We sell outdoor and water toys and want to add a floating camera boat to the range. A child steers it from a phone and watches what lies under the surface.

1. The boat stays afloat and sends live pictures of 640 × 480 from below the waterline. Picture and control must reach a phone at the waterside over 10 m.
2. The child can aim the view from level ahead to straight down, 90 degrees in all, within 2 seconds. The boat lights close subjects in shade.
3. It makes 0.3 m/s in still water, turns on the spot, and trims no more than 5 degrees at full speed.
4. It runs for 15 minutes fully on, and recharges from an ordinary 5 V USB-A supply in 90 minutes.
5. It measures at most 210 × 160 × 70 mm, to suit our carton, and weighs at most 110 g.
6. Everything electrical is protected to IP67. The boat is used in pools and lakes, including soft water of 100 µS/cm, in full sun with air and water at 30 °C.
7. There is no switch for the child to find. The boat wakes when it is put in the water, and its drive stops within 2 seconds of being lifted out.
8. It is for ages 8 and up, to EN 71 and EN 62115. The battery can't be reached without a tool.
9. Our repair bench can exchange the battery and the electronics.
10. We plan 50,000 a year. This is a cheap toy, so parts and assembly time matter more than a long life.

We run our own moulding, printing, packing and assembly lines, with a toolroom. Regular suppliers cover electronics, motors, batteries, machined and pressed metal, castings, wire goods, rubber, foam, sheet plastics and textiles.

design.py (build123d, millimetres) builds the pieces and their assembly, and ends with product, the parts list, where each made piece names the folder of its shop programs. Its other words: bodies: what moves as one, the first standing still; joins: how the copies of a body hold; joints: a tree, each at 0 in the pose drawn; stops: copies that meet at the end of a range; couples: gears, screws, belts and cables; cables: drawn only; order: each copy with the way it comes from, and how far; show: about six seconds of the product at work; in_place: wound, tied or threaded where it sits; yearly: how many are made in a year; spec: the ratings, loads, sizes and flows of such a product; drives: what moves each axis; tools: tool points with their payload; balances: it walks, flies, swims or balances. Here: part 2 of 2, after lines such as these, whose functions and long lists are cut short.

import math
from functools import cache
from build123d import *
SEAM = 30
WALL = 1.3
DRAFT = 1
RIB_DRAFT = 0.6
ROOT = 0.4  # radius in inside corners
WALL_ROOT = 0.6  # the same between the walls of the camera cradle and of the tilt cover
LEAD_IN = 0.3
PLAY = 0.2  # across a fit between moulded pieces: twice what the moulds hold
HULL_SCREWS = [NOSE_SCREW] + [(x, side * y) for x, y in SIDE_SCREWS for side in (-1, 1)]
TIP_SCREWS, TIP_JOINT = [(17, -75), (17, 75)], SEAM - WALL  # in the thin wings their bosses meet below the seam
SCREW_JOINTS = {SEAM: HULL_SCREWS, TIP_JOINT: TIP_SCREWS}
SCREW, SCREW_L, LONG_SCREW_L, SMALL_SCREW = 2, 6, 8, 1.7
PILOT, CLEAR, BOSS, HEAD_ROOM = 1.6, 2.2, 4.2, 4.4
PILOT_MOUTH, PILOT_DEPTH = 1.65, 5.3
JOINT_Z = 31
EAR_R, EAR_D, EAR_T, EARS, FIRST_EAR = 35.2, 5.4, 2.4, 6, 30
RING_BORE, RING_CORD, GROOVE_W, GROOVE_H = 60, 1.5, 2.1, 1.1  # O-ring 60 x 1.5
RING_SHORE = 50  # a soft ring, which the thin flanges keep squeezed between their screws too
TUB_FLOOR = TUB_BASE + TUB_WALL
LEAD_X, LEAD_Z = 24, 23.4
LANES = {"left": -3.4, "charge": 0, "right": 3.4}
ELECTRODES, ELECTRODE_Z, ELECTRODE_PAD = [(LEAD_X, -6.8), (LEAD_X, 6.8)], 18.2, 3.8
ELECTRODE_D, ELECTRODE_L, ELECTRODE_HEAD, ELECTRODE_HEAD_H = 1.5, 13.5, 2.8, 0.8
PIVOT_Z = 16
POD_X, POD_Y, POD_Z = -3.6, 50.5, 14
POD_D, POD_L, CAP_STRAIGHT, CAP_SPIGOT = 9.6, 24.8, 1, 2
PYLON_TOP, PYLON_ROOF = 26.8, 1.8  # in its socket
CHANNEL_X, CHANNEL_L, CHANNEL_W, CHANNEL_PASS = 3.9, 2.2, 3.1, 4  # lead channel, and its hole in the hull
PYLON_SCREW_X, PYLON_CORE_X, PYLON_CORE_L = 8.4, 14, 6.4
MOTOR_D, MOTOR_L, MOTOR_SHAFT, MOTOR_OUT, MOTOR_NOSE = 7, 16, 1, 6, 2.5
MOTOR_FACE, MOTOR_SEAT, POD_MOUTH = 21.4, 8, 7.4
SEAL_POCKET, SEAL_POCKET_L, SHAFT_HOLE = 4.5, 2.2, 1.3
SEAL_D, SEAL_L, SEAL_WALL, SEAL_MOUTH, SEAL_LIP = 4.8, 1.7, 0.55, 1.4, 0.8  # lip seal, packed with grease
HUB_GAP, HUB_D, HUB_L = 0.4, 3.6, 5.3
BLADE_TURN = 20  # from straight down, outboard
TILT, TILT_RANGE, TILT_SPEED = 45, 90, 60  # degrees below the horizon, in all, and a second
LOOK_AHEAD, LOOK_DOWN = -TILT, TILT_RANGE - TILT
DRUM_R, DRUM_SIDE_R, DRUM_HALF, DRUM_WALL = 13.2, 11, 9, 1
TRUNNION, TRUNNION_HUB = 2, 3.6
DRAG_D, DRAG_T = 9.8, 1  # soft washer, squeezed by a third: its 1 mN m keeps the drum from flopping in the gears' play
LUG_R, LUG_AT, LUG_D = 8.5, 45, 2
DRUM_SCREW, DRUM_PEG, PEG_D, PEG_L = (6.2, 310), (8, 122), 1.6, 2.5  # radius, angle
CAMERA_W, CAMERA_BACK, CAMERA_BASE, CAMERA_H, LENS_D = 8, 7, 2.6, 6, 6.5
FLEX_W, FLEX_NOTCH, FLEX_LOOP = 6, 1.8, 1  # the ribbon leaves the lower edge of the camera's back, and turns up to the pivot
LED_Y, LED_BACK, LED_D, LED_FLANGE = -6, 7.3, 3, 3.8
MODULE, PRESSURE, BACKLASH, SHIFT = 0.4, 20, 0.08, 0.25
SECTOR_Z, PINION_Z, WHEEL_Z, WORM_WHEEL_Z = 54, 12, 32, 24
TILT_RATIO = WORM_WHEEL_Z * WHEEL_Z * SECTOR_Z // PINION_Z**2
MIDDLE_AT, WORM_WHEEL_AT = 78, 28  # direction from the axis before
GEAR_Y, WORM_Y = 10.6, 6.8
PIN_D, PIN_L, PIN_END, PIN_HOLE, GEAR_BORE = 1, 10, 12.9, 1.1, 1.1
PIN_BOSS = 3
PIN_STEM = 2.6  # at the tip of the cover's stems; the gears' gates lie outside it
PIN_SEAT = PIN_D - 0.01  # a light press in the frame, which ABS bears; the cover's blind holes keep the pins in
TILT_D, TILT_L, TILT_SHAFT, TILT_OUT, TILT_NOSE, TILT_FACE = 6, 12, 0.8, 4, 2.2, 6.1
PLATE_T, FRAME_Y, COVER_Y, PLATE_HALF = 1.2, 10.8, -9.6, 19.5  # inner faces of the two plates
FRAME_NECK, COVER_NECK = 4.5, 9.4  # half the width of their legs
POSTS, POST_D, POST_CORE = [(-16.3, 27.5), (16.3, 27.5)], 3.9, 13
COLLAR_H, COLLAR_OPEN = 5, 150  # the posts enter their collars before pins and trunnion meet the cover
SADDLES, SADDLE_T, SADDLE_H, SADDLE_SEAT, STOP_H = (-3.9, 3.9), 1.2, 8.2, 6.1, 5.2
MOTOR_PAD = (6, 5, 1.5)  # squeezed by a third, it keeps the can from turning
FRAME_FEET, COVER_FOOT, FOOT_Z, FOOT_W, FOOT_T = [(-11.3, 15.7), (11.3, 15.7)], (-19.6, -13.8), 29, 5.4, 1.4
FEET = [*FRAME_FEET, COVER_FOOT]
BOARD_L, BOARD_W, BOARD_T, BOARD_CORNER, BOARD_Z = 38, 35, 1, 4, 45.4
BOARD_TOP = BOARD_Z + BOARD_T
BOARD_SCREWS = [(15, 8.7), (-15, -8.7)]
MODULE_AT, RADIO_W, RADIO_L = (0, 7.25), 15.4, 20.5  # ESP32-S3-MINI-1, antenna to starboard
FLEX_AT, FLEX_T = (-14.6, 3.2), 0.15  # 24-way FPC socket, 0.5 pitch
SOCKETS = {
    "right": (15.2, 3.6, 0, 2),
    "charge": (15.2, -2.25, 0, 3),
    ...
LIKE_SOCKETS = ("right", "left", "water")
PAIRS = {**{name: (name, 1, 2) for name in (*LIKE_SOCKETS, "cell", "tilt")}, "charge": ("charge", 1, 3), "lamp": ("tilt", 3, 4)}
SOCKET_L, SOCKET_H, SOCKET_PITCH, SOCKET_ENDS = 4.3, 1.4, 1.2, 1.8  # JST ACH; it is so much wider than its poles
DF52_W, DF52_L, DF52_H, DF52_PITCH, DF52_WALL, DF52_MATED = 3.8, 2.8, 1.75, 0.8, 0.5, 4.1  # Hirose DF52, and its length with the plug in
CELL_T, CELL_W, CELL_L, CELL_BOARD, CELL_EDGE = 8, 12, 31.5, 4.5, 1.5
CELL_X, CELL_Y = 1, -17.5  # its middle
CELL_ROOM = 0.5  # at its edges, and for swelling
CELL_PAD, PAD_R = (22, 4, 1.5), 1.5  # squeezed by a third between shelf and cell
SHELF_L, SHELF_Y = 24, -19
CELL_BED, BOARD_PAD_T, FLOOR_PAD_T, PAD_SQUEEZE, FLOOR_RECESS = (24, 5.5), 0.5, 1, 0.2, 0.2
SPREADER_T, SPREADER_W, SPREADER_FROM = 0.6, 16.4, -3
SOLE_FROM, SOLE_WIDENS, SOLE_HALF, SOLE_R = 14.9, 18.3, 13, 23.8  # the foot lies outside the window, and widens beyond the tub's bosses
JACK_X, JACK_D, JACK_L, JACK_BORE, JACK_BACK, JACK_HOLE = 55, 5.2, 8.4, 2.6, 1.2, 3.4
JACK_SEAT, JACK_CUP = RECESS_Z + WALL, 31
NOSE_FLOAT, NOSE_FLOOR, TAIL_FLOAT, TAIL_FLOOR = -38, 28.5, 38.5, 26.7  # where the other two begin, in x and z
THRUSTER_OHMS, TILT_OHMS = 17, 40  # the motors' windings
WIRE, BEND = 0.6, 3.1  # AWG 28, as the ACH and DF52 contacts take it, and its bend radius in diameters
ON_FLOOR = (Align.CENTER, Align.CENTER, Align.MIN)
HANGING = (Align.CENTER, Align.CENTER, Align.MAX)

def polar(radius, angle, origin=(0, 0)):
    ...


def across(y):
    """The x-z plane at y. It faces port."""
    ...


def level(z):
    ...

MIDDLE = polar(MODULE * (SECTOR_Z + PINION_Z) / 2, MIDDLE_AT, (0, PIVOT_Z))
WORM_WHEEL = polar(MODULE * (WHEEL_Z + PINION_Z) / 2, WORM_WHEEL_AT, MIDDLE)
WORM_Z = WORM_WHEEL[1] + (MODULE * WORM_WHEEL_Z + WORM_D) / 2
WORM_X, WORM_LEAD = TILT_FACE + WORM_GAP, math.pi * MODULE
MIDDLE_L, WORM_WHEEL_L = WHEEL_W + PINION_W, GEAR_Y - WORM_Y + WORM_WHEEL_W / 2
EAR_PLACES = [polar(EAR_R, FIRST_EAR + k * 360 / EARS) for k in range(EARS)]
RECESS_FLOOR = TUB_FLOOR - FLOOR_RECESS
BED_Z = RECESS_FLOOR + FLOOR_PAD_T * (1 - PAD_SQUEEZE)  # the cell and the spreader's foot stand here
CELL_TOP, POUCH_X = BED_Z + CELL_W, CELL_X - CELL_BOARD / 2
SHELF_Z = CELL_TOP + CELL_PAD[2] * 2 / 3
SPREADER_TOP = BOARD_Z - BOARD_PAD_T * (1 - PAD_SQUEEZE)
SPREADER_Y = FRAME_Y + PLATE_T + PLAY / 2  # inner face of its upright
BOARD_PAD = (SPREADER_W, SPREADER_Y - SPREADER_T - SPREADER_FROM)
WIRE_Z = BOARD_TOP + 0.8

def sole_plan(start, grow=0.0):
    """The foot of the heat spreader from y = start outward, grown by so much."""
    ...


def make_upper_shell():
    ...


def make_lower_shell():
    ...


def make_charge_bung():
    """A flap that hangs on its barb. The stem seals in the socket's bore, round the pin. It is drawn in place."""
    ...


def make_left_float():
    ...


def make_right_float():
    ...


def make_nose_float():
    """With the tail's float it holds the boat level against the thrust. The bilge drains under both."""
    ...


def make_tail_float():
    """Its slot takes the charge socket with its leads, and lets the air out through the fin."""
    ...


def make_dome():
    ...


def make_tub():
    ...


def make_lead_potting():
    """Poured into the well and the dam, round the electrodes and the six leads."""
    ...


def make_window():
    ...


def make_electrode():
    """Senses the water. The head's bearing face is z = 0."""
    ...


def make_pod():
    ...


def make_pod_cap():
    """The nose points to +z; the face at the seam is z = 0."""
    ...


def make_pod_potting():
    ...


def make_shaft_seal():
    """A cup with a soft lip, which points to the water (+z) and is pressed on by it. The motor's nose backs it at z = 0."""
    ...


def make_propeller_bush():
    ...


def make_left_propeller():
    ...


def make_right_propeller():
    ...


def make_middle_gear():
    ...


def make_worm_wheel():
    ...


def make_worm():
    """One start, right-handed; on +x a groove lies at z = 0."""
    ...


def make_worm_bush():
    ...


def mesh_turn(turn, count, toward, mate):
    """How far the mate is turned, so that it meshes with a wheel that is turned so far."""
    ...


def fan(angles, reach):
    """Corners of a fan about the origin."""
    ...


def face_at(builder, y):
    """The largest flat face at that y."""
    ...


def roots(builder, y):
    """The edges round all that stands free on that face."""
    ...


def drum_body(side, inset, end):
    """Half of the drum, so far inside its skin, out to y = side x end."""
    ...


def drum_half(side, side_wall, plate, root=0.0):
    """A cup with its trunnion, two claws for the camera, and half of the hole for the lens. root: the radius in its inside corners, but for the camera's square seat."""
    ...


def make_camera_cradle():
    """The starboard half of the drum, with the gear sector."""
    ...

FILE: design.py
@cache
def make_camera_shroud():
    """The port half of the drum. It screens the lamp from the lens, and carries the stop lug."""
    floor = DRUM_HALF - DRUM_WALL
    with BuildPart() as screen:
        with Locations((-LED_BACK - 1, -CAMERA_W / 2 - 0.05, 0)):
            Box(DRUM_R, DRUM_HALF, CAMERA_W + 1, align=(Align.MAX, Align.MAX, Align.CENTER))
        add(drum_body(-1, DRUM_WALL / 2, floor + DRUM_WALL / 2), mode=Mode.INTERSECT)
    with BuildPart() as shroud:
        add(drum_half(-1, DRUM_WALL, COVER_Y))
        add(screen.part)
        with BuildSketch(across(0)):
            with Locations(polar(*DRUM_SCREW)):
                Circle(SMALL_SCREW + 1)
            with Locations(polar(*DRUM_PEG)):
                Circle(PEG_D + 0.1)
        extrude(amount=floor, taper=-RIB_DRAFT)
        with BuildSketch(across(-DRUM_HALF)):
            with Locations(polar(LUG_R, LUG_AT)):
                Circle(LUG_D / 2)
        extrude(amount=-COVER_Y + PLATE_T - DRUM_HALF - 0.2)
        with BuildSketch(across(-PLATE_T)):
            with Locations(polar(*DRUM_SCREW)):
                Circle(SMALL_SCREW + 0.05)
        extrude(amount=DRUM_HALF, taper=-RIB_DRAFT, mode=Mode.SUBTRACT)
        with BuildSketch(across(0)):
            with Locations(polar(*DRUM_SCREW)):
                Circle(SMALL_SCREW / 2 + 0.1)
            with Locations(polar(*DRUM_PEG)):
                Circle((PEG_D + PLAY) / 2)
        extrude(amount=PEG_L + 1.5, mode=Mode.SUBTRACT)
        add(lamp_hole(), mode=Mode.SUBTRACT)
    return shroud.part


def lamp_hole():
    return Solid.make_cylinder((LED_D + PLAY) / 2, 2 * DRUM_R, Plane((-LED_BACK - 1, LED_Y, 0), z_dir=(-1, 0, 0)))


def make_drag_washer():
    with BuildPart() as washer:
        with BuildSketch():
            Circle(DRAG_D / 2)
            Circle(TRUNNION_HUB / 2, mode=Mode.SUBTRACT)
        extrude(amount=DRAG_T)
    return washer.part


# ---- Tilt frame and cover


def funnel(place, y, way, bore, size=LEAD_IN):
    """The lead-in of a hole that begins at y, and runs to starboard (1) or port (-1)."""
    return Solid.make_cone(bore / 2 + size, bore / 2, size, Plane((place[0], y, place[1]), z_dir=(0, way, 0)))


def plate_outline(y, neck):
    """A side plate with its leg, which hangs into the window."""
    with BuildSketch(across(y)) as outline:
        with Locations((0, TUB_FLOOR)):
            RectangleRounded(2 * PLATE_HALF, BOARD_Z - TUB_FLOOR, 1.2, align=(Align.CENTER, Align.MIN))
        Polygon((-3, PIVOT_Z - 1), (3, PIVOT_Z - 1), (neck, TUB_FLOOR - 4), (neck, TUB_FLOOR + 1), (-neck, TUB_FLOOR + 1), (-neck, TUB_FLOOR - 4), align=None)
        with Locations((0, PIVOT_Z)):
            Circle(3.2)
    return outline.sketch


def board_boss(place, plate):
    """An upright boss for a board screw, joined to the plate whose inner face lies at that y."""
    with BuildPart() as boss:
        with BuildSketch(level(BOARD_Z)):
            with Locations(place):
                Circle(BOSS / 2 - 0.1)
            with Locations((place[0], (place[1] + plate) / 2 + math.copysign(0.25, plate))):
                Rectangle(BOSS - 0.2, abs(plate - place[1]) + 0.5)
        extrude(amount=-PILOT_DEPTH - 1.2)
    return boss.part


def motor_seat(diameter):
    return Solid.make_cylinder(diameter / 2, TILT_L + 4, Plane((TILT_FACE + 2, WORM_Y, WORM_Z), z_dir=(-1, 0, 0)))


def saddles(plate, places, seat, height=SADDLE_H):
    """Ribs from a plate to the motor's axis, with half a seat each."""
    with BuildPart() as ribs:
        with BuildSketch(across(WORM_Y)):
            with Locations(*[(x, WORM_Z) for x in places]):
                Rectangle(SADDLE_T - 0.2, height)
        extrude(amount=abs(plate - WORM_Y), dir=(0, plate - WORM_Y, 0), taper=-RIB_DRAFT)
        add(motor_seat(seat), mode=Mode.SUBTRACT)
    return ribs.part


def foot(place, plate):
    """A tab from the outer face of a plate, at that y, over one of the tub's bosses."""
    way = math.copysign(1, plate)
    with BuildPart() as tab:
        with BuildSketch(across(plate)):
            with Locations((place[0], FOOT_Z + FOOT_T / 2)):
                Rectangle(FOOT_W, FOOT_T + 0.1)
        extrude(amount=plate - place[1] - way * (FOOT_W / 2 - 0.3), taper=RIB_DRAFT)
        chamfer(tab.faces().sort_by(Axis.Y)[-1 if way > 0 else 0].edges().filter_by(Axis.Z), 1.2)
        with Locations((*place, FOOT_Z)):
            Hole(CLEAR / 2)
    return tab.part


@cache
def make_tilt_frame():
    back = FRAME_Y + PLATE_T
    with BuildPart() as frame:
        extrude(plate_outline(FRAME_Y, FRAME_NECK), -PLATE_T)
        with Locations((0, back, SPREADER_TOP - SPREADER_T)):  # the heat spreader lies in this notch
            Box(SPREADER_W + PLAY, 3 * PLATE_T, 2, align=ON_FLOOR, mode=Mode.SUBTRACT)
        chamfer(frame.edges().sort_by_distance((0, back, SPREADER_TOP - SPREADER_T))[0], SPREADER_T - PLAY / 2)
        add(saddles(FRAME_Y, SADDLES, SADDLE_SEAT))
        add(saddles(FRAME_Y, [TILT_FACE + SADDLE_T / 2], TILT_NOSE + 0.4, STOP_H))  # these two take the worm's thrust
        add(saddles(FRAME_Y, [TILT_FACE - TILT_L - SADDLE_T / 2], TILT_D - 1.6))
        add(board_boss(BOARD_SCREWS[0], FRAME_Y))
        with BuildSketch(across(FRAME_Y)):  # collars that guide the cover's posts, open toward the gears
            with Locations(*POSTS):
                Circle(POST_D / 2 + 1.1)
                Circle((POST_D + PLAY) / 2, mode=Mode.SUBTRACT)
            for post, inward in zip(POSTS, (0, 180)):
                with Locations(Location(post, inward)):
                    Polygon(*fan((-COLLAR_OPEN / 2, COLLAR_OPEN / 2), POST_D), align=None, mode=Mode.SUBTRACT)
        extrude(amount=COLLAR_H, taper=RIB_DRAFT)
        add([funnel(place, FRAME_Y - COLLAR_H, 1, POST_D + PLAY, 0.4) for place in POSTS], mode=Mode.SUBTRACT)
        with BuildSketch(across(FRAME_Y)):
            with Locations(MIDDLE, WORM_WHEEL):
                Circle(1.2)
        extrude(amount=FRAME_Y - GEAR_Y - PLAY / 2)
        with BuildSketch(across(back)):
            with Locations(MIDDLE, WORM_WHEEL):
                Circle(PIN_BOSS / 2)
        extrude(amount=back - PIN_END - 0.7, taper=DRAFT)
        chamfer(frame.edges().group_by(Axis.Y)[-1], LEAD_IN)
        add([foot(place, back) for place in FRAME_FEET])
        with BuildSketch(across(PIN_END)):
            with Locations(MIDDLE, WORM_WHEEL):
                Circle(PIN_SEAT / 2)
        extrude(amount=PIN_L, mode=Mode.SUBTRACT)
        add([funnel(place, GEAR_Y + PLAY / 2, 1, PIN_SEAT) for place in (MIDDLE, WORM_WHEEL)], mode=Mode.SUBTRACT)
        with BuildSketch(across(back)):
            with Locations(*POSTS):
                Circle(CLEAR / 2)
            with Locations((0, PIVOT_Z)):
                Circle((TRUNNION + PLAY) / 2)
        extrude(amount=PLATE_T, mode=Mode.SUBTRACT)
        add(funnel((0, PIVOT_Z), FRAME_Y, 1, TRUNNION + PLAY), mode=Mode.SUBTRACT)
        with Locations((*BOARD_SCREWS[0], BOARD_Z)):
            Hole(PILOT / 2, SCREW_L - BOARD_T + 0.5)
    return frame.part


@cache
def make_tilt_cover():
    back = COVER_Y - PLATE_T
    with BuildPart() as cover:
        extrude(plate_outline(COVER_Y, COVER_NECK), PLATE_T)
        with BuildSketch(across(COVER_Y)):  # carries the foot past the end of the cell
            with Locations((COVER_FOOT[0], FOOT_Z + FOOT_T / 2)):
                RectangleRounded(FOOT_W + 0.6, FOOT_W, 1.2)
        extrude(amount=PLATE_T)
        with BuildSketch(across(back)):  # this shelf holds the cell down, and screens it from the board and the sun
            with Locations((POUCH_X, SHELF_Z)):
                Rectangle(SHELF_L, PLATE_T, align=(Align.CENTER, Align.MIN))
        extrude(amount=back - SHELF_Y, taper=RIB_DRAFT)
        add(saddles(COVER_Y, SADDLES, SADDLE_SEAT))
        with BuildSketch(across(FRAME_Y)):
            with Locations(*POSTS):
                Circle(POST_D / 2)
        extrude(amount=FRAME_Y - COVER_Y, taper=-RIB_DRAFT)
        chamfer(cover.edges().group_by(Axis.Y)[-1], LEAD_IN)
        for place, length in ((MIDDLE, MIDDLE_L), (WORM_WHEEL, WORM_WHEEL_L)):  # stems that carry the pins' ends and keep the gears on
            tip = GEAR_Y - length - PLAY
            with BuildSketch(across(tip)):
                with Locations(place):
                    Circle(PIN_STEM / 2)
            extrude(amount=tip - COVER_Y, taper=-DRAFT)
            add(funnel(place, tip, -1, PIN_HOLE, 0.4), mode=Mode.SUBTRACT)
        fillet([*roots(cover, COVER_Y), *roots(cover, back)], WALL_ROOT)
        add(board_boss(BOARD_SCREWS[1], COVER_Y))
        fillet(face_at(cover, COVER_Y).edges().filter_by(Axis.Z).sort_by_distance((*BOARD_SCREWS[1], BOARD_Z))[:2], WALL_ROOT)
        add(foot(COVER_FOOT, back))
        fillet(roots(cover, back).filter_by(Axis.X).sort_by_distance((*COVER_FOOT, FOOT_Z))[:2], ROOT)
        with BuildSketch(across(back)):  # guards the cell from the foot's screw
            with Locations((CELL_X - CELL_L / 2 - CELL_ROOM, FOOT_Z + 0.4)):
                Rectangle(1.8, 4, align=(Align.MAX, Align.MIN))
        extrude(amount=back - CELL_Y, taper=RIB_DRAFT)
        with BuildSketch(across(PIN_END)):
            with Locations(MIDDLE, WORM_WHEEL):
                Circle(PIN_HOLE / 2)
        extrude(amount=PIN_L + 2 * PLAY, mode=Mode.SUBTRACT)
        with BuildSketch(across(FRAME_Y)):
            with Locations(*POSTS):
                Circle(PILOT_MOUTH / 2)
        extrude(amount=PILOT_DEPTH + 0.2, taper=RIB_DRAFT, mode=Mode.SUBTRACT)
        with BuildSketch(across(back)):
            with Locations(*POSTS):
                Circle(1.15)
        extrude(amount=-POST_CORE, taper=RIB_DRAFT, mode=Mode.SUBTRACT)
        with BuildSketch(across(back)):
            with Locations((0, PIVOT_Z)):
                Circle((TRUNNION + PLAY) / 2)
            spare = math.degrees(0.15 / LUG_R)  # the slot is wider than the lug, but no longer than its way
            SlotArc(Edge.make_circle(LUG_R, Plane((0, PIVOT_Z)), LUG_AT + spare, LUG_AT + TILT_RANGE - spare), LUG_D + 0.3)
        extrude(amount=-PLATE_T, mode=Mode.SUBTRACT)
        add(funnel((0, PIVOT_Z), COVER_Y, -1, TRUNNION + PLAY), mode=Mode.SUBTRACT)
        with Locations((*BOARD_SCREWS[1], BOARD_Z)):
            Hole(PILOT / 2, SCREW_L - BOARD_T + 0.5)
    return cover.part


# ---- Board, cell and their cooling


def board_outline(inset=0.0):
    x, y = BOARD_L / 2 - inset, BOARD_W / 2 - inset
    quarter = [(x, y - BOARD_CORNER), (x - BOARD_CORNER, y)]
    half = quarter + [(-a, b) for a, b in quarter[::-1]]
    return half + [(-a, -b) for a, b in half]


def make_main_board():
    with BuildPart() as board:
        with BuildSketch():
            Polygon(*board_outline(), align=None)
            with Locations(*BOARD_SCREWS):
                Circle(CLEAR / 2, mode=Mode.SUBTRACT)
        extrude(amount=BOARD_T)
    return board.part


def pad(length, width, thickness):
    with BuildPart() as tape:
        with BuildSketch():
            RectangleRounded(length, width, PAD_R)
        extrude(amount=thickness)
    return tape.part


def make_cell_pad():
    return pad(*CELL_PAD)


def make_motor_pad():
    return pad(*MOTOR_PAD)


def make_cell_bed():
    return pad(*CELL_BED, FLOOR_PAD_T)


def make_board_pad():
    return pad(*BOARD_PAD, BOARD_PAD_T)


def make_floor_pad():
    with BuildPart() as tape:
        extrude(sole_plan(SOLE_FROM), FLOOR_PAD_T)
    return tape.part


def make_heat_spreader():
    """A Z of sheet. It hangs on the boss of the middle gear's pin, and is drawn in place."""
    inner, outer, under = SPREADER_Y, SPREADER_Y + SPREADER_T, SPREADER_TOP - SPREADER_T
    with BuildPart() as spreader:
        with BuildSketch(Plane.YZ) as section:
            Polygon(
                (SPREADER_FROM, under), (inner, under), (inner, BED_Z), (SOLE_FROM, BED_Z),
                (SOLE_FROM, BED_Z + SPREADER_T), (outer, BED_Z + SPREADER_T), (outer, SPREADER_TOP), (SPREADER_FROM, SPREADER_TOP),
                align=None,
            )
            for corner, radius in (((inner, under), 1), ((outer, BED_Z + SPREADER_T), 1), ((outer, SPREADER_TOP), 2), ((inner, BED_Z), 2)):
                fillet(section.vertices().sort_by_distance(corner)[0], radius * SPREADER_T)
        extrude(amount=SPREADER_W / 2, both=True)
        fillet(spreader.faces().sort_by(Axis.Y)[0].edges().filter_by(Axis.Z), PAD_R)
        extrude(Pos(0, 0, BED_Z) * sole_plan(SOLE_FROM), SPREADER_T)
        with BuildSketch(across(outer)):
            with Locations(MIDDLE):
                Circle((PIN_BOSS + PLAY) / 2)
        extrude(amount=SPREADER_T, mode=Mode.SUBTRACT)
    return spreader.part


# ---- Bought parts


def make_cell():
    with BuildPart() as cell:
        with Locations((-CELL_BOARD / 2, 0, 0)):
            Box(CELL_L - CELL_BOARD, CELL_W, CELL_T, align=ON_FLOOR)
        fillet(cell.edges().filter_by(Axis.X), CELL_EDGE)
        fillet(cell.faces().sort_by(Axis.X)[0].edges(), CELL_EDGE / 2)
        with Locations(((CELL_L - CELL_BOARD) / 2, 0, CELL_T / 2)):  # protection board under its tape
            Box(CELL_BOARD, CELL_W - 1.5, 3.6)
    return cell.part


def make_radio_module():
    with BuildPart() as module:
        Box(RADIO_W, RADIO_L, 0.8, align=ON_FLOOR)
        with Locations((0, (RADIO_W - RADIO_L) / 2, 0.8)):  # the shield; the antenna lies on the free end
            Box(RADIO_W - 1.4, RADIO_W - 1.4, 1.6, align=ON_FLOOR)
    return module.part


def make_flex_socket():
    """The flex enters from -x."""
    with BuildPart() as socket:
        with Locations((-1.55, 0, 0)):
            Box(4.4, 17.4, 2, align=ON_FLOOR)
        with Locations((-2.5, 0, 0.8)):
            Box(4, 12.6, 0.4, mode=Mode.SUBTRACT)
    return socket.part


def ach_width(name):
    return SOCKETS[name][3] * SOCKET_PITCH + SOCKET_ENDS


def ach_socket(name):
    """JST ACH: the plug is pressed in from above, and its leads leave toward +x."""
    width = ach_width(name)
    with BuildPart() as socket:
        Box(SOCKET_L, width, SOCKET_H, align=ON_FLOOR)
        with Locations((0.4, 0, 0.2)):
            Box(SOCKET_L - 0.8, width - 1.2, SOCKET_H, align=ON_FLOOR, mode=Mode.SUBTRACT)
        with Locations((0.8, width / 2 - 0.6, 0.2)):  # keyway
            Box(1, 0.6, SOCKET_H, align=ON_FLOOR, mode=Mode.SUBTRACT)
    return socket.part


def ach_plug(name):
    width = ach_width(name)
    with BuildPart() as plug:
        with Locations((0.4, 0, 0.2)):
            Box(SOCKET_L - 0.8, width - 1.16, SOCKET_H - 0.2, align=ON_FLOOR)
        with Locations((0.8, width / 2 - 0.6, 0.2)):
            Box(0.9, 0.5, SOCKET_H - 0.2, align=ON_FLOOR)
    return plug.part


def make_lead_socket():
    return ach_socket("right")


def make_lead_plug():
    return ach_plug("right")


def make_charge_lead_socket():
    return ach_socket("charge")


def make_charge_lead_plug():
    return ach_plug("charge")


def make_tilt_lead_socket():
    return ach_socket("tilt")


def make_tilt_lead_plug():
    return ach_plug("tilt")


def df52_nose(length, grow=0.0):
    """The plug of a Hirose DF52 from the back of its socket, so long, with the rib that keys it."""
    with BuildPart() as nose:
        with BuildSketch(Plane.YZ.offset(DF52_WALL - DF52_L / 2)):
            with Locations((0, WIRE_Z - BOARD_TOP)):
                Rectangle(DF52_W - 2 * DF52_WALL + grow, 1.1)
                Rectangle(DF52_PITCH, 0.75, align=(Align.CENTER, Align.MIN))
        extrude(amount=length - DF52_WALL)
    return nose.part


def make_cell_lead_socket():
    """Hirose DF52: the plug is pushed in from +x."""
    with BuildPart() as socket:
        Box(DF52_L, DF52_W, DF52_H, align=ON_FLOOR)
        add(df52_nose(DF52_L), mode=Mode.SUBTRACT)
    return socket.part


def make_cell_lead_plug():
    return df52_nose(DF52_MATED, 0.04)


def make_charge_socket():
    """Takes a DC plug 2.5 x 0.7. Its back is moulded over the leads."""
    with BuildPart() as socket:
        Cylinder(JACK_D / 2, JACK_L, align=ON_FLOOR)
        with Locations((0, 0, JACK_L)):
            Hole(JACK_BORE / 2, 7)
        Cylinder(0.35, JACK_L - 1.2, align=ON_FLOOR)
        Cylinder(1.6, JACK_BACK, align=HANGING)
    return socket.part


def make_camera():
    """The back lies on z = 0, the lens looks to +z."""
    with BuildPart() as camera:
        Box(CAMERA_W, CAMERA_W, CAMERA_BASE, align=ON_FLOOR)
        Cylinder(LENS_D / 2, CAMERA_H, align=ON_FLOOR)
        with Locations((0, 0, CAMERA_H)):
            Cone(0.9, 2.2, 0.7, align=HANGING, mode=Mode.SUBTRACT)
    return camera.part


def make_lamp():
    with BuildPart() as lamp:
        Cylinder(LED_D / 2, 5.16, align=ON_FLOOR)
        fillet(lamp.edges().sort_by(Axis.Z)[-1], LED_D / 2 - 0.05)
        Cylinder(LED_FLANGE / 2, 1, align=ON_FLOOR)
        with Locations((-1.25, 0, 0), (1.25, 0, 0)):
            Box(0.5, 0.5, 4, align=HANGING)
    return lamp.part


def motor_can(diameter, length, shaft, nose):
    """The front face lies on z = 0."""
    with BuildPart() as can:
        Cylinder(diameter / 2, length, align=HANGING)
        fillet(can.edges().group_by(Axis.Z)[-1], 0.4)
        Cylinder(nose / 2, 0.5, align=ON_FLOOR)
        with Locations((0, 0, -length)):
            Cylinder(diameter / 2 - 0.5, 0.8, mode=Mode.SUBTRACT)
        with Locations((0, 0, 0.5)):
            Hole(shaft / 2 + 0.03, length - 1.5)
    return can.part


def motor_shaft(length, shaft, out):
    with BuildPart() as rotor:
        with Locations((0, 0, out)):
            Cylinder(shaft / 2, out + length - 3, align=HANGING)
        chamfer(rotor.edges().group_by(Axis.Z)[-1], 0.1)
    return rotor.part


def make_thruster_motor():
    return motor_can(MOTOR_D, MOTOR_L, MOTOR_SHAFT, MOTOR_NOSE)


def make_thruster_shaft():
    return motor_shaft(MOTOR_L, MOTOR_SHAFT, MOTOR_OUT)


def make_tilt_motor():
    return motor_can(TILT_D, TILT_L, TILT_SHAFT, TILT_NOSE)


def make_tilt_shaft():
    return motor_shaft(TILT_L, TILT_SHAFT, TILT_OUT)


def make_gear_pin():
    with BuildPart() as pin:
        Cylinder(PIN_D / 2, PIN_L, align=ON_FLOOR)
        chamfer(pin.edges().filter_by(GeomType.CIRCLE), 0.1)
    return pin.part


def make_dome_seal():
    with BuildPart() as seal:
        Torus((RING_BORE + RING_CORD) / 2, RING_CORD / 2)
    return seal.part


def tapping_screw(d, length):
    with BuildPart() as screw:
        Cylinder(0.95 * d, 0.83 * d, align=ON_FLOOR)
        fillet(screw.edges().sort_by(Axis.Z)[-1], 0.35 * d)
        Cylinder(d / 2, length - 0.8 * d, align=HANGING)
        with Locations((0, 0, -length)):
            Cone(0.1 * d, d / 2, 0.8 * d, align=ON_FLOOR)
        with BuildSketch(level(0.83 * d)):  # cross recess
            Rectangle(d, d / 4)
            Rectangle(d / 4, d)
        extrude(amount=-d / 2, mode=Mode.SUBTRACT)
    return screw.part


def make_screw():
    return tapping_screw(SCREW, SCREW_L)


def make_long_screw():
    return tapping_screw(SCREW, LONG_SCREW_L)


def make_drum_screw():
    return tapping_screw(SMALL_SCREW, SCREW_L)


# ---- Places and leads


def pointing(origin, z_dir, x_dir, turn=0):
    return Location(Plane(origin, x_dir=x_dir, z_dir=z_dir)) * Rot(0, 0, turn)


AFT, AHEAD, STARBOARD, PORT, UP, DOWN = (1, 0, 0), (-1, 0, 0), (0, 1, 0), (0, -1, 0), (0, 0, 1), (0, 0, -1)
SIDES = (-1, 1)
POLES = {1: "red pvc", -1: "black pvc"}
DRUM = Pos(0, 0, PIVOT_Z) * Rot(0, -TILT, 0)
BEHIND_LENS = Vector(1, 0, 0).rotate(Axis.Y, -TILT)
MIDDLE_TURN = mesh_turn(TILT, SECTOR_Z, MIDDLE_AT, PINION_Z)
WORM_WHEEL_TURN = mesh_turn(MIDDLE_TURN, WHEEL_Z, WORM_WHEEL_AT, PINION_Z)
TOP_TOOTH = WORM_WHEEL[0] + math.radians((90 - WORM_WHEEL_TURN) % (360 / WORM_WHEEL_Z)) * MODULE * WORM_WHEEL_Z / 2
WORM_TURN = (WORM_X - TOP_TOOTH) / WORM_LEAD * 360


def in_pod(side, x=0):
    return POD_X + x, side * POD_Y, POD_Z


def in_drum(x, y, z):
    return tuple((DRUM * Pos(x, y, z)).position)


def socket_place(name):
    x, y, way, _ = SOCKETS[name]
    return Location((x, y, BOARD_TOP), (0, 0, way))


def lead(finish, corners, d=WIRE):
    """A cable on the hull along straight runs, with a round bend at each corner."""
    points = [Vector(p) for p in corners]
    runs = [(b - a).normalized() for a, b in zip(points, points[1:])]
    through = [(points[0], runs[0])]
    for corner, before, after in zip(points[1:], runs, runs[1:]):
        reach = BEND * max(d, WIRE) * math.tan(math.radians(before.get_angle(after)) / 2)
        through += [(corner - before * reach, before), (corner + after * reach, after)]
    through.append((points[-1], runs[-1]))
    return {"d": d, "finish": finish, "through": [["hull", list(p), list(way)] for p, way in through]}


def into_plug(name, pole):
    """The last two corners of a lead: over the board's edge, and at its plug. pole is 1 or -1."""
    socket, *taken = PAIRS[name]
    x, y, way, poles = SOCKETS[socket]
    pitch, end = (DF52_PITCH, DF52_MATED - DF52_L / 2) if socket == "cell" else (SOCKET_PITCH, SOCKET_L / 2)
    edge, aside = (BOARD_L / 2 - x if way == 0 else BOARD_W / 2 + y) + 2.3, (taken[pole > 0] - (poles + 1) / 2) * pitch
    return [tuple((socket_place(socket) * Pos(out, aside, WIRE_Z - BOARD_TOP)).position) for out in (edge, end)]


def below_plug(name, pole, z):
    x, y, _ = into_plug(name, pole)[0]
    return x, y, z


def up_the_well(y):
    return [(LEAD_X, y, LEAD_Z), (LEAD_X, y, JOINT_Z)]


def thruster_lead(side, way):
    """From the motor up the pylon, along the wing, and up the well. way is 1 for the outboard lead, -1 for the inboard one."""
    x, y, lane, lift = POD_X + CHANNEL_X, POD_Y + way * SOCKET_PITCH / 2, LANES["right"] - way * SOCKET_PITCH / 2, way / 2
    corners = [
        (POD_X + MOTOR_FACE - MOTOR_L + 0.4, y, POD_Z), (x, y, POD_Z), (x, y, SEAM + 0.5 + lift), (12, 36.5, SEAM + lift), (27.5, 27.5, SEAM - 1 + lift),
        (37 + lift, 18, SEAM - 2.5 + lift), (34 + 1.2 * lift, lane, LEAD_Z), *up_the_well(lane),
    ]
    return lead(POLES[way], [(x, side * y, z) for x, y, z in corners] + into_plug("right" if side > 0 else "left", -side * way))


def charge_lead(pole):
    y, z = pole * SOCKET_PITCH / 2, JACK_SEAT + JACK_L + JACK_BACK / 2
    return lead(POLES[pole], [(JACK_X - 1.5, y, z), (JACK_X - 4.5, y, z), (TAIL_FLOAT - 3, y, LEAD_Z), *up_the_well(y), *into_plug("charge", pole)])


def cell_lead(pole):
    """Up from the protection board, and over the yellow pair. The red lead goes to pad 1."""
    x, z = CELL_X + (CELL_L - CELL_BOARD + pole * SOCKET_PITCH) / 2, CELL_TOP + 5 + pole * SOCKET_PITCH / 2
    return lead(POLES[-pole], [(x, CELL_Y, CELL_TOP - 0.75), (x, CELL_Y, z), below_plug("cell", pole, z), *into_plug("cell", pole)])


def water_lead(pole):
    """From an electrode's tip, to which it is soldered, round the other leads and the cell."""
    (x, y), z = ELECTRODES[pole > 0], CELL_TOP + 1.7 + pole * SOCKET_PITCH / 2
    corners = [(x, y, ELECTRODE_Z + ELECTRODE_L), (x, y, z), (x, -10, z), (13, -22, z), (below_plug("water", pole, z)[0], -22, z)]
    return lead("yellow pvc", corners + into_plug("water", pole))


def round_the_cell(name, pole, z):
    """From the open front of the tilt frame, over the cell, to a plug."""
    return [(-PLATE_HALF - 2, -7, z), (-PLATE_HALF - 1.5, -15, z), (-CELL_L / 2, below_plug(name, pole, z)[1], z), below_plug(name, pole, z), *into_plug(name, pole)]


def tilt_lead(pole):
    back, z = TILT_FACE - TILT_L + 0.4, WORM_Z - pole * SOCKET_PITCH / 2
    return lead(POLES[pole], [(back, WORM_Y, z), (back - 5, WORM_Y, z), *round_the_cell("tilt", pole, z + 0.6)])


def from_drum(points, cable):
    """The cable, begun at points in the drum, each with its direction. It bends freely about the tilt axis."""
    start = [["drum", list(in_drum(*point)), list(Vector(way).rotate(Axis.Y, -TILT))] for point, way in points]
    return {**cable, "through": start + cable["through"]}


def lamp_lead(pole):
    x, z = -0.6 - pole * SOCKET_PITCH / 2, PIVOT_Z + DRUM_R + 2.8 - pole * SOCKET_PITCH / 2
    return from_drum([((4 - LED_BACK, LED_Y, 1.25 * pole), AFT)], lead(POLES[pole], [(x, LED_Y, PIVOT_Z + 9), (x, LED_Y, z), (-CELL_L / 2, LED_Y + 2, z), *round_the_cell("lamp", pole, z + 6.4)]))


def camera_flex():
    z, front = PIVOT_Z + DRUM_R + 2.4, -BOARD_L / 2 - 3
    corners = [(-0.6, 0, PIVOT_Z + 9), (-0.6, 0, z), (front - 2, 1, z), (front, FLEX_AT[1], WIRE_Z), (FLEX_AT[0] - 2, FLEX_AT[1], WIRE_Z)]
    x, edge = -CAMERA_BACK - FLEX_T, -CAMERA_W / 2
    loop = [((x, 0, edge), DOWN), ((x + FLEX_LOOP, 0, edge - FLEX_LOOP), AFT), ((x + 2 * FLEX_LOOP, 0, edge), UP)]
    return from_drum(loop, lead("amber plastic", corners, FLEX_T))


if __name__ == "__main__":
    screw, long_screw, propeller_bush = make_screw(), make_long_screw(), make_propeller_bush()
    pod, pod_cap, pod_potting = make_pod(), make_pod_cap(), make_pod_potting()
    motor, shaft, shaft_seal = make_thruster_motor(), make_thruster_shaft(), make_shaft_seal()
    socket, plug, pin, electrode = make_lead_socket(), make_lead_plug(), make_gear_pin(), make_electrode()
    assembly = Compound(children=[
        Location() * make_lower_shell(),  # Lower shell-1
        Location() * make_upper_shell(),  # Upper shell-1
        Location() * make_left_float(),  # Left float-1
        Location() * make_right_float(),  # Right float-1
        Location() * make_nose_float(),  # Nose float-1
        Location() * make_tail_float(),  # Tail float-1
        pointing((JACK_X, 0, JACK_SEAT + JACK_L), DOWN, AFT) * make_charge_socket(),  # Charge socket-1
        Location() * make_charge_bung(),  # Charge bung-1
        *[pointing((x, y, z - WALL), DOWN, AFT) * screw for z, places in SCREW_JOINTS.items() for x, y in places],  # Hull screw
        Location() * make_tub(),  # Tub-1
        Location() * make_window(),  # Window-1
        Pos(0, 0, JOINT_Z) * make_dome(),  # Dome-1
        Pos(0, 0, JOINT_Z - GROOVE_H / 2) * make_dome_seal(),  # Dome seal-1

        *[Pos(x, y, JOINT_Z + EAR_T) * long_screw for x, y in EAR_PLACES],  # Dome screw
        *[Pos(x, y, ELECTRODE_Z) * electrode for x, y in ELECTRODES],  # Electrode
        Location() * make_lead_potting(),  # Lead potting-1
        *[Pos(in_pod(side)) * pod for side in SIDES],  # Pod
        *[pointing(in_pod(side), AHEAD, UP) * pod_cap for side in SIDES],  # Pod cap
        *[Pos(in_pod(side)) * pod_potting for side in SIDES],  # Pod potting
        *[Pos(POD_X + PYLON_SCREW_X, side * POD_Y, PYLON_TOP + PYLON_ROOF) * long_screw for side in SIDES],  # Pod screw
        *[pointing(in_pod(side, MOTOR_FACE), AFT, UP) * motor for side in SIDES],  # Thruster motor
        *[pointing(in_pod(side, MOTOR_FACE), AFT, UP) * shaft for side in SIDES],  # Thruster shaft
        *[pointing(in_pod(side, MOTOR_FACE + SEAL_POCKET_L - SEAL_L), AFT, UP) * shaft_seal for side in SIDES],  # Shaft seal
        pointing(in_pod(-1, POD_L + HUB_GAP), AFT, DOWN, -BLADE_TURN) * make_left_propeller(),  # Left propeller-1
        pointing(in_pod(1, POD_L + HUB_GAP), AFT, DOWN, BLADE_TURN) * make_right_propeller(),  # Right propeller-1
        *[pointing(in_pod(side, POD_L + HUB_GAP), AFT, DOWN) * propeller_bush for side in SIDES],  # Propeller bush
        Location() * make_tilt_frame(),  # Tilt frame-1
        Location() * make_tilt_cover(),  # Tilt cover-1
        *[pointing((x, FRAME_Y + PLATE_T, z), STARBOARD, AFT) * screw for x, z in POSTS],  # Cover screw
        *[Pos(x, y, FOOT_Z + FOOT_T) * screw for x, y in FEET],  # Frame screw
        *[pointing((x, PIN_END, z), PORT, AFT) * pin for x, z in (MIDDLE, WORM_WHEEL)],  # Gear pin
        pointing((MIDDLE[0], GEAR_Y, MIDDLE[1]), PORT, AFT, MIDDLE_TURN) * make_middle_gear(),  # Middle gear-1
        pointing((WORM_WHEEL[0], GEAR_Y, WORM_WHEEL[1]), PORT, AFT, WORM_WHEEL_TURN) * make_worm_wheel(),  # Worm wheel-1
        pointing((WORM_X, WORM_Y, WORM_Z), AFT, DOWN, WORM_TURN) * make_worm(),  # Worm-1
        pointing((WORM_X, WORM_Y, WORM_Z), AFT, DOWN) * make_worm_bush(),  # Worm bush-1
        pointing((0, FRAME_Y, WORM_Z), PORT, AFT) * make_motor_pad(),  # Motor pad-1
        pointing((TILT_FACE, WORM_Y, WORM_Z), AFT, DOWN) * make_tilt_motor(),  # Tilt motor-1
        pointing((TILT_FACE, WORM_Y, WORM_Z), AFT, DOWN) * make_tilt_shaft(),  # Tilt shaft-1
        DRUM * make_camera_cradle(),  # Camera cradle-1
        DRUM * make_camera_shroud(),  # Camera shroud-1
        DRUM * pointing((0, -DRUM_HALF, 0), PORT, AFT) * make_drag_washer(),  # Drag washer-1
        DRUM * pointing((-CAMERA_BACK, 0, 0), AHEAD, UP) * make_camera(),  # Camera-1
        DRUM * pointing((-LED_BACK, LED_Y, 0), AHEAD, UP) * make_lamp(),  # Lamp-1
        DRUM * pointing((polar(*DRUM_SCREW)[0], -PLATE_T, polar(*DRUM_SCREW)[1]), PORT, AFT) * make_drum_screw(),  # Drum screw-1
        Pos(POUCH_X, CELL_Y, RECESS_FLOOR) * make_cell_bed(),  # Cell bed-1
        pointing((CELL_X, CELL_Y + CELL_T / 2, BED_Z + CELL_W / 2), PORT, AFT) * make_cell(),  # Cell-1
        Pos(POUCH_X, SHELF_Y + CELL_PAD[1] / 2, CELL_TOP) * make_cell_pad(),  # Cell pad-1
        Pos(0, 0, RECESS_FLOOR) * make_floor_pad(),  # Floor pad-1
        Location() * make_heat_spreader(),  # Heat spreader-1
        Pos(0, SPREADER_FROM + BOARD_PAD[1] / 2, SPREADER_TOP) * make_board_pad(),  # Board pad-1
        Pos(0, 0, BOARD_Z) * make_main_board(),  # Main board-1
        Pos(*MODULE_AT, BOARD_TOP) * make_radio_module(),  # Radio module-1
        Pos(*FLEX_AT, BOARD_TOP) * make_flex_socket(),  # Flex socket-1
        *[socket_place(name) * socket for name in LIKE_SOCKETS],  # Lead socket
        *[socket_place(name) * plug for name in LIKE_SOCKETS],  # Lead plug
        socket_place("charge") * make_charge_lead_socket(),  # Charge lead socket-1
        socket_place("charge") * make_charge_lead_plug(),  # Charge lead plug-1
        socket_place("tilt") * make_tilt_lead_socket(),  # Tilt lead socket-1
        socket_place("tilt") * make_tilt_lead_plug(),  # Tilt lead plug-1
        socket_place("cell") * make_cell_lead_socket(),  # Cell lead socket-1
        socket_place("cell") * make_cell_lead_plug(),  # Cell lead plug-1
        *[Pos(x, y, BOARD_TOP) * screw for x, y in BOARD_SCREWS],  # Board screw
    ])

BLACK, GREY, WHITE = "#11171a plastic", "#3a3d40 plastic", "#ecebe4 plastic"
THRUSTER = f"coreless motor 7 x 16, shaft 1, 3.7 V, 12000 rpm, {THRUSTER_OHMS} ohm"
TILT_MOTOR = f"coreless motor 6 x 12, shaft 0.8, 3.7 V, 14000 rpm, {TILT_OHMS} ohm"
POTTING = {"bought": "epoxy potting paste", "material": "epoxy resin", "finish": "black plastic"}
TAPPING = {"bought": f"TAPPING {SCREW}x{SCREW_L}", "material": "stainless steel 304", "finish": "stainless steel"}
LONG_TAPPING = {**TAPPING, "bought": f"TAPPING {SCREW}x{LONG_SCREW_L}"}
SOCKET = {"material": "LCP with tinned contacts", "finish": WHITE}
PLUG = {"material": "PBT with tinned contacts", "finish": WHITE}


def copies(name, count):
    return [f"{name}-{k}" for k in range(1, count + 1)]


def connectors(half):
    """The copies of every lead's "socket" or "plug"; the cell's is the last."""
    return [*copies(f"Lead {half}", len(LIKE_SOCKETS)), *(f"{name} lead {half}-1" for name in ("Charge", "Tilt", "Cell"))]


def put(names, way=None, travel=20):
    step = {"put": names.split(", ") if isinstance(names, str) else names}
    return {**step, "from": list(way), "travel": travel} if way else step


def thruster_steps(k, name):
    """The bush is pressed into the propeller on an anvil. The two then slide onto the shaft, against a shim, so that no force passes through the motor."""
    bushed = {"group": f"bushed {name.lower()} propeller", "steps": [put(f"{name} propeller-1"), put(f"Propeller bush-{k}", AHEAD, 5)]}
    return [bushed, {"group": f"{name.lower()} thruster", "steps": [
        put(f"Pod-{k}"),
        put(f"Shaft seal-{k}", AHEAD, 30),
        put(f"Thruster motor-{k}, Thruster shaft-{k}", AHEAD, 35),
        put(f"@{bushed['group']}", AFT, 10),
        put(f"Pod cap-{k}", AHEAD, 8),
        {"put": [f"Pod potting-{k}"], "in_place": "poured"},
    ]}]


product = {
    "name": "Rays Wi-Fi camera boat",
    "yearly": 50000,
    "pieces": {
        "Upper shell": {"folder": "upper_shell", "material": "ABS", "finish": BLACK},
        "Lower shell": {"folder": "lower_shell", "material": "ABS", "finish": BLACK},
        "Left float": {"folder": "left_float", "material": "foam", "finish": "white foam"},
        "Right float": {"folder": "right_float", "material": "foam", "finish": "white foam"},
        "Nose float": {"folder": "nose_float", "material": "foam", "finish": "white foam"},
        "Tail float": {"folder": "tail_float", "material": "foam", "finish": "white foam"},
        "Dome": {"folder": "dome", "material": "PC", "finish": "#1f1412 clear"},
        "Tub": {"folder": "tub", "material": "ABS", "finish": BLACK},
        "Window": {"folder": "window", "material": "PC", "finish": "#606266 clear"},
        "Electrode": {"folder": "electrode", "material": "brass C260", "finish": "nickel"},
        "Charge bung": {"folder": "charge_bung", "material": "silicone", "finish": "black rubber"},
        "Shaft seal": {"folder": "shaft_seal", "material": "silicone", "finish": "black rubber"},
        "Pod": {"folder": "pod", "material": "ABS", "finish": BLACK},
        "Pod cap": {"folder": "pod_cap", "material": "ABS", "finish": BLACK},
        "Left propeller": {"folder": "left_propeller", "material": "PA6", "finish": BLACK},
        "Right propeller": {"folder": "right_propeller", "material": "PA6", "finish": BLACK},
        "Propeller bush": {"folder": "propeller_bush", "material": "brass C260", "finish": "brass"},
        "Tilt frame": {"folder": "tilt_frame", "material": "ABS", "finish": GREY},
        "Tilt cover": {"folder": "tilt_cover", "material": "ABS", "finish": GREY},
        "Camera cradle": {"folder": "camera_cradle", "material": "acetal (POM)", "finish": BLACK},
        "Camera shroud": {"folder": "camera_shroud", "material": "PA6", "finish": BLACK},
        "Middle gear": {"folder": "middle_gear", "material": "PA6", "finish": WHITE},
        "Worm wheel": {"folder": "worm_wheel", "material": "acetal (POM)", "finish": WHITE},
        "Worm": {"folder": "worm", "material": "PA6", "finish": WHITE},
        "Worm bush": {"folder": "worm_bush", "material": "brass C260", "finish": "brass"},
        "Main board": {"folder": "main_board", "material": "FR4", "finish": "green"},
        "Cell pad": {"folder": "cell_pad", "material": "foam", "finish": "white foam"},
        "Motor pad": {"folder": "motor_pad", "material": "foam", "finish": "white foam"},
        "Heat spreader": {"folder": "heat_spreader", "material": "aluminium 1050-H14", "finish": "aluminium"},
        "Board pad": {"folder": "board_pad", "material": "silicone", "finish": "grey rubber"},
        "Floor pad": {"folder": "floor_pad", "material": "silicone", "finish": "grey rubber"},
        "Cell bed": {"folder": "cell_bed", "material": "silicone", "finish": "grey rubber"},
        "Drag washer": {"folder": "drag_washer", "material": "foam", "finish": "black foam"},
        # The motors are ordered with leads as long as their ways.
        "Thruster motor": {"bought": THRUSTER, "material": "steel, nickel plated", "finish": "nickel", "grams": 2.5},
        "Thruster shaft": {"bought": THRUSTER, "material": "stainless steel", "finish": "steel", "grams": 0.15},
        "Tilt motor": {"bought": TILT_MOTOR, "material": "steel, nickel plated", "finish": "nickel", "grams": 1.33},
        "Tilt shaft": {"bought": TILT_MOTOR, "material": "stainless steel", "finish": "steel", "grams": 0.07},
        # Under water the window is a lens of -24 dioptres both ways: the scene seems to lie 40 mm from the camera.
        "Camera": {"bought": "camera module 640 x 480, 8 x 8 x 6, 2.8 V, with 24-way flex, focus set to 40 mm", "material": "plastic and glass", "finish": "black plastic", "grams": 0.5},
        "Lamp": {"bought": "LED 3", "finish": "clear"},
        "Cell": {"bought": "lithium polymer pouch cell 801230, 3.7 V, 250 mAh, high rate 5 C, two leads, with a protection board that has its own thermistor", "material": "foil pouch, lithium polymer", "finish": "silver foil", "grams": 6.7},
        "Radio module": {"bought": "Wi-Fi module ESP32-S3-MINI-1, 3.3 V, with antenna", "material": "circuit board with tinned shield", "finish": "nickel", "grams": 1.3},
        "Flex socket": {"bought": "FPC socket TE 2-1734839-4, 24 ways, 0.5 pitch", "material": "LCP with tinned contacts", "finish": WHITE, "grams": 0.25},
        "Lead socket": {"bought": "socket JST BM02B-ACHSS, 2 poles, 2 A", **SOCKET, "grams": 0.03},
        "Lead plug": {"bought": "plug JST ACHR-02V-S with crimp contacts, 2 A", **PLUG, "grams": 0.02},
        "Charge lead socket": {"bought": "socket JST BM03B-ACHSS, 3 poles, 2 A", **SOCKET, "grams": 0.04},
        "Charge lead plug": {"bought": "plug JST ACHR-03V-S with crimp contacts, 2 A", **PLUG, "grams": 0.025},
        "Tilt lead socket": {"bought": "socket JST BM04B-ACHSS-A, 4 poles, 1.5 A", **SOCKET, "grams": 0.05},
        "Tilt lead plug": {"bought": "plug JST ACHR-04V-A-S with crimp contacts, 1.5 A", **PLUG, "grams": 0.035},
        "Cell lead socket": {"bought": "socket Hirose DF52-2S-0.8H, 2 poles, 2.5 A", **SOCKET, "grams": 0.03},
        "Cell lead plug": {"bought": "plug Hirose DF52-2P-0.8C with crimp contacts, 2.5 A", **PLUG, "grams": 0.02},
        "Charge socket": {"bought": "sealed DC socket 2.5 x 0.7 with moulded-on leads, 5 V 0.5 A", "material": "plastic with gilt contacts", "finish": "black plastic", "grams": 0.4},
        "Dome seal": {"bought": f"ORING {RING_BORE}x{RING_CORD}", "material": f"silicone {RING_SHORE} Shore A"},
        "Pod potting": POTTING,
        "Lead potting": POTTING,
        "Gear pin": {"bought": f"ISO2338 {PIN_D}x{PIN_L}"},
        "Hull screw": TAPPING,
        "Dome screw": LONG_TAPPING,
        "Pod screw": LONG_TAPPING,
        "Cover screw": TAPPING,
        "Frame screw": TAPPING,
        "Board screw": TAPPING,
        "Drum screw": {**TAPPING, "bought": f"TAPPING {SMALL_SCREW}x{SCREW_L}"},
    },
    "bodies": {
        "hull": ["Lower shell-1"],
        "left propeller": ["Left propeller-1", "Propeller bush-1", "Thruster shaft-1"],
        "right propeller": ["Right propeller-1", "Propeller bush-2", "Thruster shaft-2"],
        "drum": ["Camera cradle-1", "Camera shroud-1", "Camera-1", "Lamp-1", "Drum screw-1", "Drag washer-1"],
        "middle gear": ["Middle gear-1"],
        "worm wheel": ["Worm wheel-1"],
        "worm": ["Worm-1", "Worm bush-1", "Tilt shaft-1"],
    },
    # Capsule and floats are shut in between the shells. The two heat pads on the floor lie squeezed in their recesses.
    "joins": [
        # Water presses the window's flange and the electrodes' heads onto their seats; the cement seals them.
        ["Window-1", "Tub-1", "glue"],
        *[[name, "Lower shell-1", "glue"] for name in [*copies("Electrode", 2), "Charge socket-1"]],
        *[["Lead potting-1", name, "glue"] for name in ["Tub-1", "Lower shell-1", *copies("Electrode", 2)]],
        ["Charge bung-1", "Lower shell-1", "snap"],
        *[[f"{name}-{k}", f"Pod-{k}", "glue"] for name in ("Thruster motor", "Pod cap", "Pod potting") for k in (1, 2)],
        # The motors' shafts are plain. Retaining compound holds a bush on them with over 20 mN m; a stalled motor gives 1.
        *[[f"Propeller bush-{k}", f"Thruster shaft-{k}", "glue"] for k in (1, 2)],
        ["Worm bush-1", "Tilt shaft-1", "glue"],
        *[[name, "Tilt frame-1", "press"] for name in copies("Gear pin", 2)],
        # The bushes' knurls are drawn smooth
        ["Left propeller-1", "Propeller bush-1", "press"],
        ["Right propeller-1", "Propeller bush-2", "press"],
        ["Worm-1", "Worm bush-1", "press"],
        ["Lamp-1", "Camera shroud-1", "glue"],
        ["Camera-1", "Camera shroud-1", "glue"],
        # The pads stick by their own tape, and peel off for a change
        ["Motor pad-1", "Tilt frame-1", "glue"],
        ["Tilt motor-1", "Motor pad-1", "glue"],
        ["Cell-1", "Cell pad-1", "glue"],
        ["Board pad-1", "Heat spreader-1", "glue"],
        *[[name, "Main board-1", "solder"] for name in ["Radio module-1", "Flex socket-1", *connectors("socket")]],
        # The plugs latch in their sockets; the latches are not drawn
        *[[*pair, "press"] for pair in zip(connectors("plug"), connectors("socket"))],
    ],
    "joints": [
        {"name": "left propeller", "type": "hinge", "on": "hull", "moves": "left propeller", "at": in_pod(-1, POD_L), "axis": AFT},
        {"name": "right propeller", "type": "hinge", "on": "hull", "moves": "right propeller", "at": in_pod(1, POD_L), "axis": AFT},
        {"name": "tilt", "type": "hinge", "on": "hull", "moves": "drum", "at": [0, 0, PIVOT_Z], "axis": PORT, "range": [LOOK_AHEAD, LOOK_DOWN]},
        {"name": "middle gear", "type": "hinge", "on": "hull", "moves": "middle gear", "at": [MIDDLE[0], GEAR_Y - MIDDLE_L / 2, MIDDLE[1]], "axis": PORT},
        {"name": "worm wheel", "type": "hinge", "on": "hull", "moves": "worm wheel", "at": [WORM_WHEEL[0], GEAR_Y - WORM_WHEEL_L / 2, WORM_WHEEL[1]], "axis": PORT},
        {"name": "tilt motor", "type": "hinge", "on": "hull", "moves": "worm", "at": [TILT_FACE, WORM_Y, WORM_Z], "axis": AFT, "range": [LOOK_AHEAD * TILT_RATIO, LOOK_DOWN * TILT_RATIO]},
    ],
    "stops": [{"joint": "tilt", "at": end, "between": ["Camera shroud-1", "Tilt cover-1"]} for end in (LOOK_AHEAD, LOOK_DOWN)],
    "couples": [
        {"follows": "worm wheel", "drive": "tilt motor", "ratio": 1 / WORM_WHEEL_Z, "between": ["Worm wheel-1", "Worm-1"]},
        {"follows": "middle gear", "drive": "worm wheel", "ratio": -PINION_Z / WHEEL_Z, "between": ["Middle gear-1", "Worm wheel-1"]},
        {"follows": "tilt", "drive": "middle gear", "ratio": -PINION_Z / SECTOR_Z, "between": ["Camera cradle-1", "Middle gear-1"]},
    ],
    # A thruster gives 2.9 mN m an ampere, and its lip seal takes 0.05. Fully on at 3.7 V it turns 6,300 rpm with 0.28 mN m and 0.095 A,
    # under half of stall; the two then push 0.14 N, for 0.37 m/s. The winding takes 0.15 W, and runs 7 K over the water.
    # The most is 0.33 mN m, 0.11 A and 11 K, from rest on a fresh cell. Jammed it takes 0.2 A, and is cut off after 0.3 s.
    # The tilt motor gives 2.5 mN m an ampere, and is held at 2,880 rpm by its measured current: 60 degrees a second at the drum.
    # The greased gearing passes 0.28 of the work or more: 13 mN m at the drum, of which the drag washer takes 1.
    # The worm's lead of 4.8 degrees holds the angle. Stalled on a full cell the motor gives 0.26 mN m: 8 MPa in the sector's teeth.
    "drives": [
        {"joint": "left propeller", "by": ["Thruster motor-1", "Thruster shaft-1"], "rated": 0.0004, "peak": 0.00058, "speed": 38000},
        {"joint": "right propeller", "by": ["Thruster motor-2", "Thruster shaft-2"], "rated": 0.0004, "peak": 0.00058, "speed": 38000},
        {"joint": "tilt motor", "by": ["Tilt motor-1", "Tilt shaft-1"], "rated": 0.00016, "peak": 0.00022, "speed": TILT_SPEED * TILT_RATIO},
    ],
    "tools": [{"on": "Camera-1", "at": in_drum(-CAMERA_BACK - CAMERA_H, 0, 0), "payload_kg": 0}],
    "balances": True,
    # Rails: VBAT, 3.7 V from the cell, 0.55 A fully on, and 0.9 A with all three motors stalled.
    # 3V3, 0.35 A, from the step-down converter U3, which holds 3 V down to 3.1 V at VBAT; under 3.25 V the throttle backs off. 2V8, 30 mA, from U4.
    # VBUS, 5 V 0.3 A, from the charge socket: the charge pair to poles 1 and 3 of J2, then D1 and the charger U5, with its lamps D3 (charging) and D4 (full).
    # Cell: the cell pair to the socket BT1, then the resetting fuse F1, 2 A.
    # Right and left thruster: the bridges Q2 to Q5 and Q6 to Q9 (0.6 A each) with the shunts R16 and R17, by their pairs to J1 and J3.
    # Tilt motor: U2 (DRV8837, 1.8 A) with the shunt R18, by the tilt pair to poles 1 and 2 of J6. There is no brake and no encoder:
    # the controller finds a stop by the rise of the current when it wakes, and counts the angle from there.
    # Camera: the flex to J8, on the camera port of U1 and 2V8. Lamp: Q1 and 47 ohms, by the lamp pair to poles 3 and 4 of J6.
    # Stop: the electrodes, by the yellow pair to J5, and the comparator U6, which enables U3: on under 78k, off over 90k.
    # Wet electrodes take 1.2 V of the cell's voltage; with that it starts in water of 50 uS/cm or more, such as a soft lake (39k).
    # Pool water gives 3k, and its film over the two studs 100k or more. Out of the water 3V3 falls within 1.1 s, and all three bridges stop.
    # U1 reads the level too: when it falls a tenth under what it was afloat (a salty film, a wet hand or towel), U1 stops the motors and sleeps.
    "cables": [
        *[thruster_lead(side, way) for side in SIDES for way in POLES],
        *[pair(pole) for pair in (charge_lead, cell_lead, water_lead, tilt_lead, lamp_lead) for pole in POLES],
        camera_flex(),
    ],
    "order": [
        *thruster_steps(1, "Left"),
        *thruster_steps(2, "Right"),
        {"group": "drum", "steps": [
            put("Camera shroud-1"),
            {"put": ["Lamp-1"], "path": [list(BEHIND_LENS * 5.5), [0, 20, 0]]},
            put("Camera-1", STARBOARD),
            put("Camera cradle-1", STARBOARD),
            put("Drum screw-1", PORT),
            put("Drag washer-1", PORT, 5),
        ]},
        {"group": "bushed worm", "steps": [put("Worm-1"), put("Worm bush-1", AHEAD, 5)]},
        {"group": "tilt motor", "steps": [put("Tilt motor-1, Tilt shaft-1"), put("@bushed worm", AFT, 10)]},
        {"group": "tilt unit", "steps": [
            put("Tilt frame-1"),
            put(copies("Gear pin", 2), PORT),
            put("Middle gear-1", PORT),
            put("Worm wheel-1", PORT),
            put("@drum", PORT, 25),
            put("Motor pad-1", PORT, 10),
            put("@tilt motor", PORT, 30),
            put("Tilt cover-1", PORT, 30),
            put(copies("Cover screw", 2), STARBOARD, 10),
            put("Heat spreader-1", STARBOARD, 20),
        ]},
        {"group": "board", "steps": [put("Main board-1"), put(["Radio module-1", "Flex socket-1", *connectors("socket")], UP, 5)]},
        {"group": "tub", "steps": [put("Tub-1"), put("Window-1", DOWN, 10)]},
        put("Lower shell-1"),
        put(copies("Electrode", 2), DOWN, 15),
        put("@left thruster", DOWN, 15),
        put("@right thruster", DOWN, 15),
        put(copies("Pod screw", 2), UP, 12),
        put("Charge socket-1", UP, 12),
        put("Charge bung-1", DOWN, 8),
        # The three pairs are laid into the dam's slots from above; the tub comes down over their upright ends.
        put("@tub", UP, 50),
        {"put": ["Lead potting-1"], "in_place": "poured"},
        put("Cell bed-1, Floor pad-1", UP, 15),
        put("Cell-1", UP, 15),
        put("Cell pad-1", UP, 5),
        put("@tilt unit", UP, 35),
        put(copies("Frame screw", len(FEET)), UP),
        put("Board pad-1", UP, 5),
        put("@board", UP, 10),
        put(copies("Board screw", 2), UP, 10),
        put(connectors("plug")[:-1], UP, 5),
        put("Cell lead plug-1", PORT, 5),
        put("Dome seal-1", UP),
        put("Dome-1", UP, 25),
        put(copies("Dome screw", EARS), UP, 35),
        put("Left float-1, Right float-1, Nose float-1, Tail float-1", UP, 15),
        put("Upper shell-1", UP, 35),
        put(copies("Hull screw", len(HULL_SCREWS + TIP_SCREWS)), DOWN, 20),
    ],
    "show": [
        {"move": {"tilt motor": LOOK_AHEAD * TILT_RATIO}, "seconds": 0.8},
        {"light": True, "seconds": 0.3},
        {"move": {"left propeller": -1440, "right propeller": 1440, "tilt motor": LOOK_DOWN * TILT_RATIO}, "seconds": 2.5, "steady": True},
        {"move": {"left propeller": -2520, "right propeller": 360, "tilt motor": 0}, "seconds": 1.6, "steady": True},
        {"move": {"left propeller": -2160, "right propeller": 0}, "seconds": 0.8, "steady": True},
    ],
    # The board's 1.25 W go to the water by the heat spreader (64 K/W) and the air; the cell has its own way through the floor (48 K/W).
    # After a run in shade at 25 C the board has about 55 C and the cell 31; in full sun at 30 C, 74 and 39.
    # The hull floods. Capsule, floats and walls displace 155 cm3, so it floats level, with the water 4 mm above the seam.
    # It rights itself in pitch with up to 6.6 mN m; the thrust trims it 2 degrees when fully on.
    "spec": {"size": [140, 190, 61], "grams": 95, "volts": 3.7, "watts": 2.2, "ip": 67, "run_hours": 0.25, "work": [{"drive": "tilt motor", "by": "motor", "out": "tilt", "travel": TILT_RANGE, "newtons": 8, "rated": 0.16}]},
}
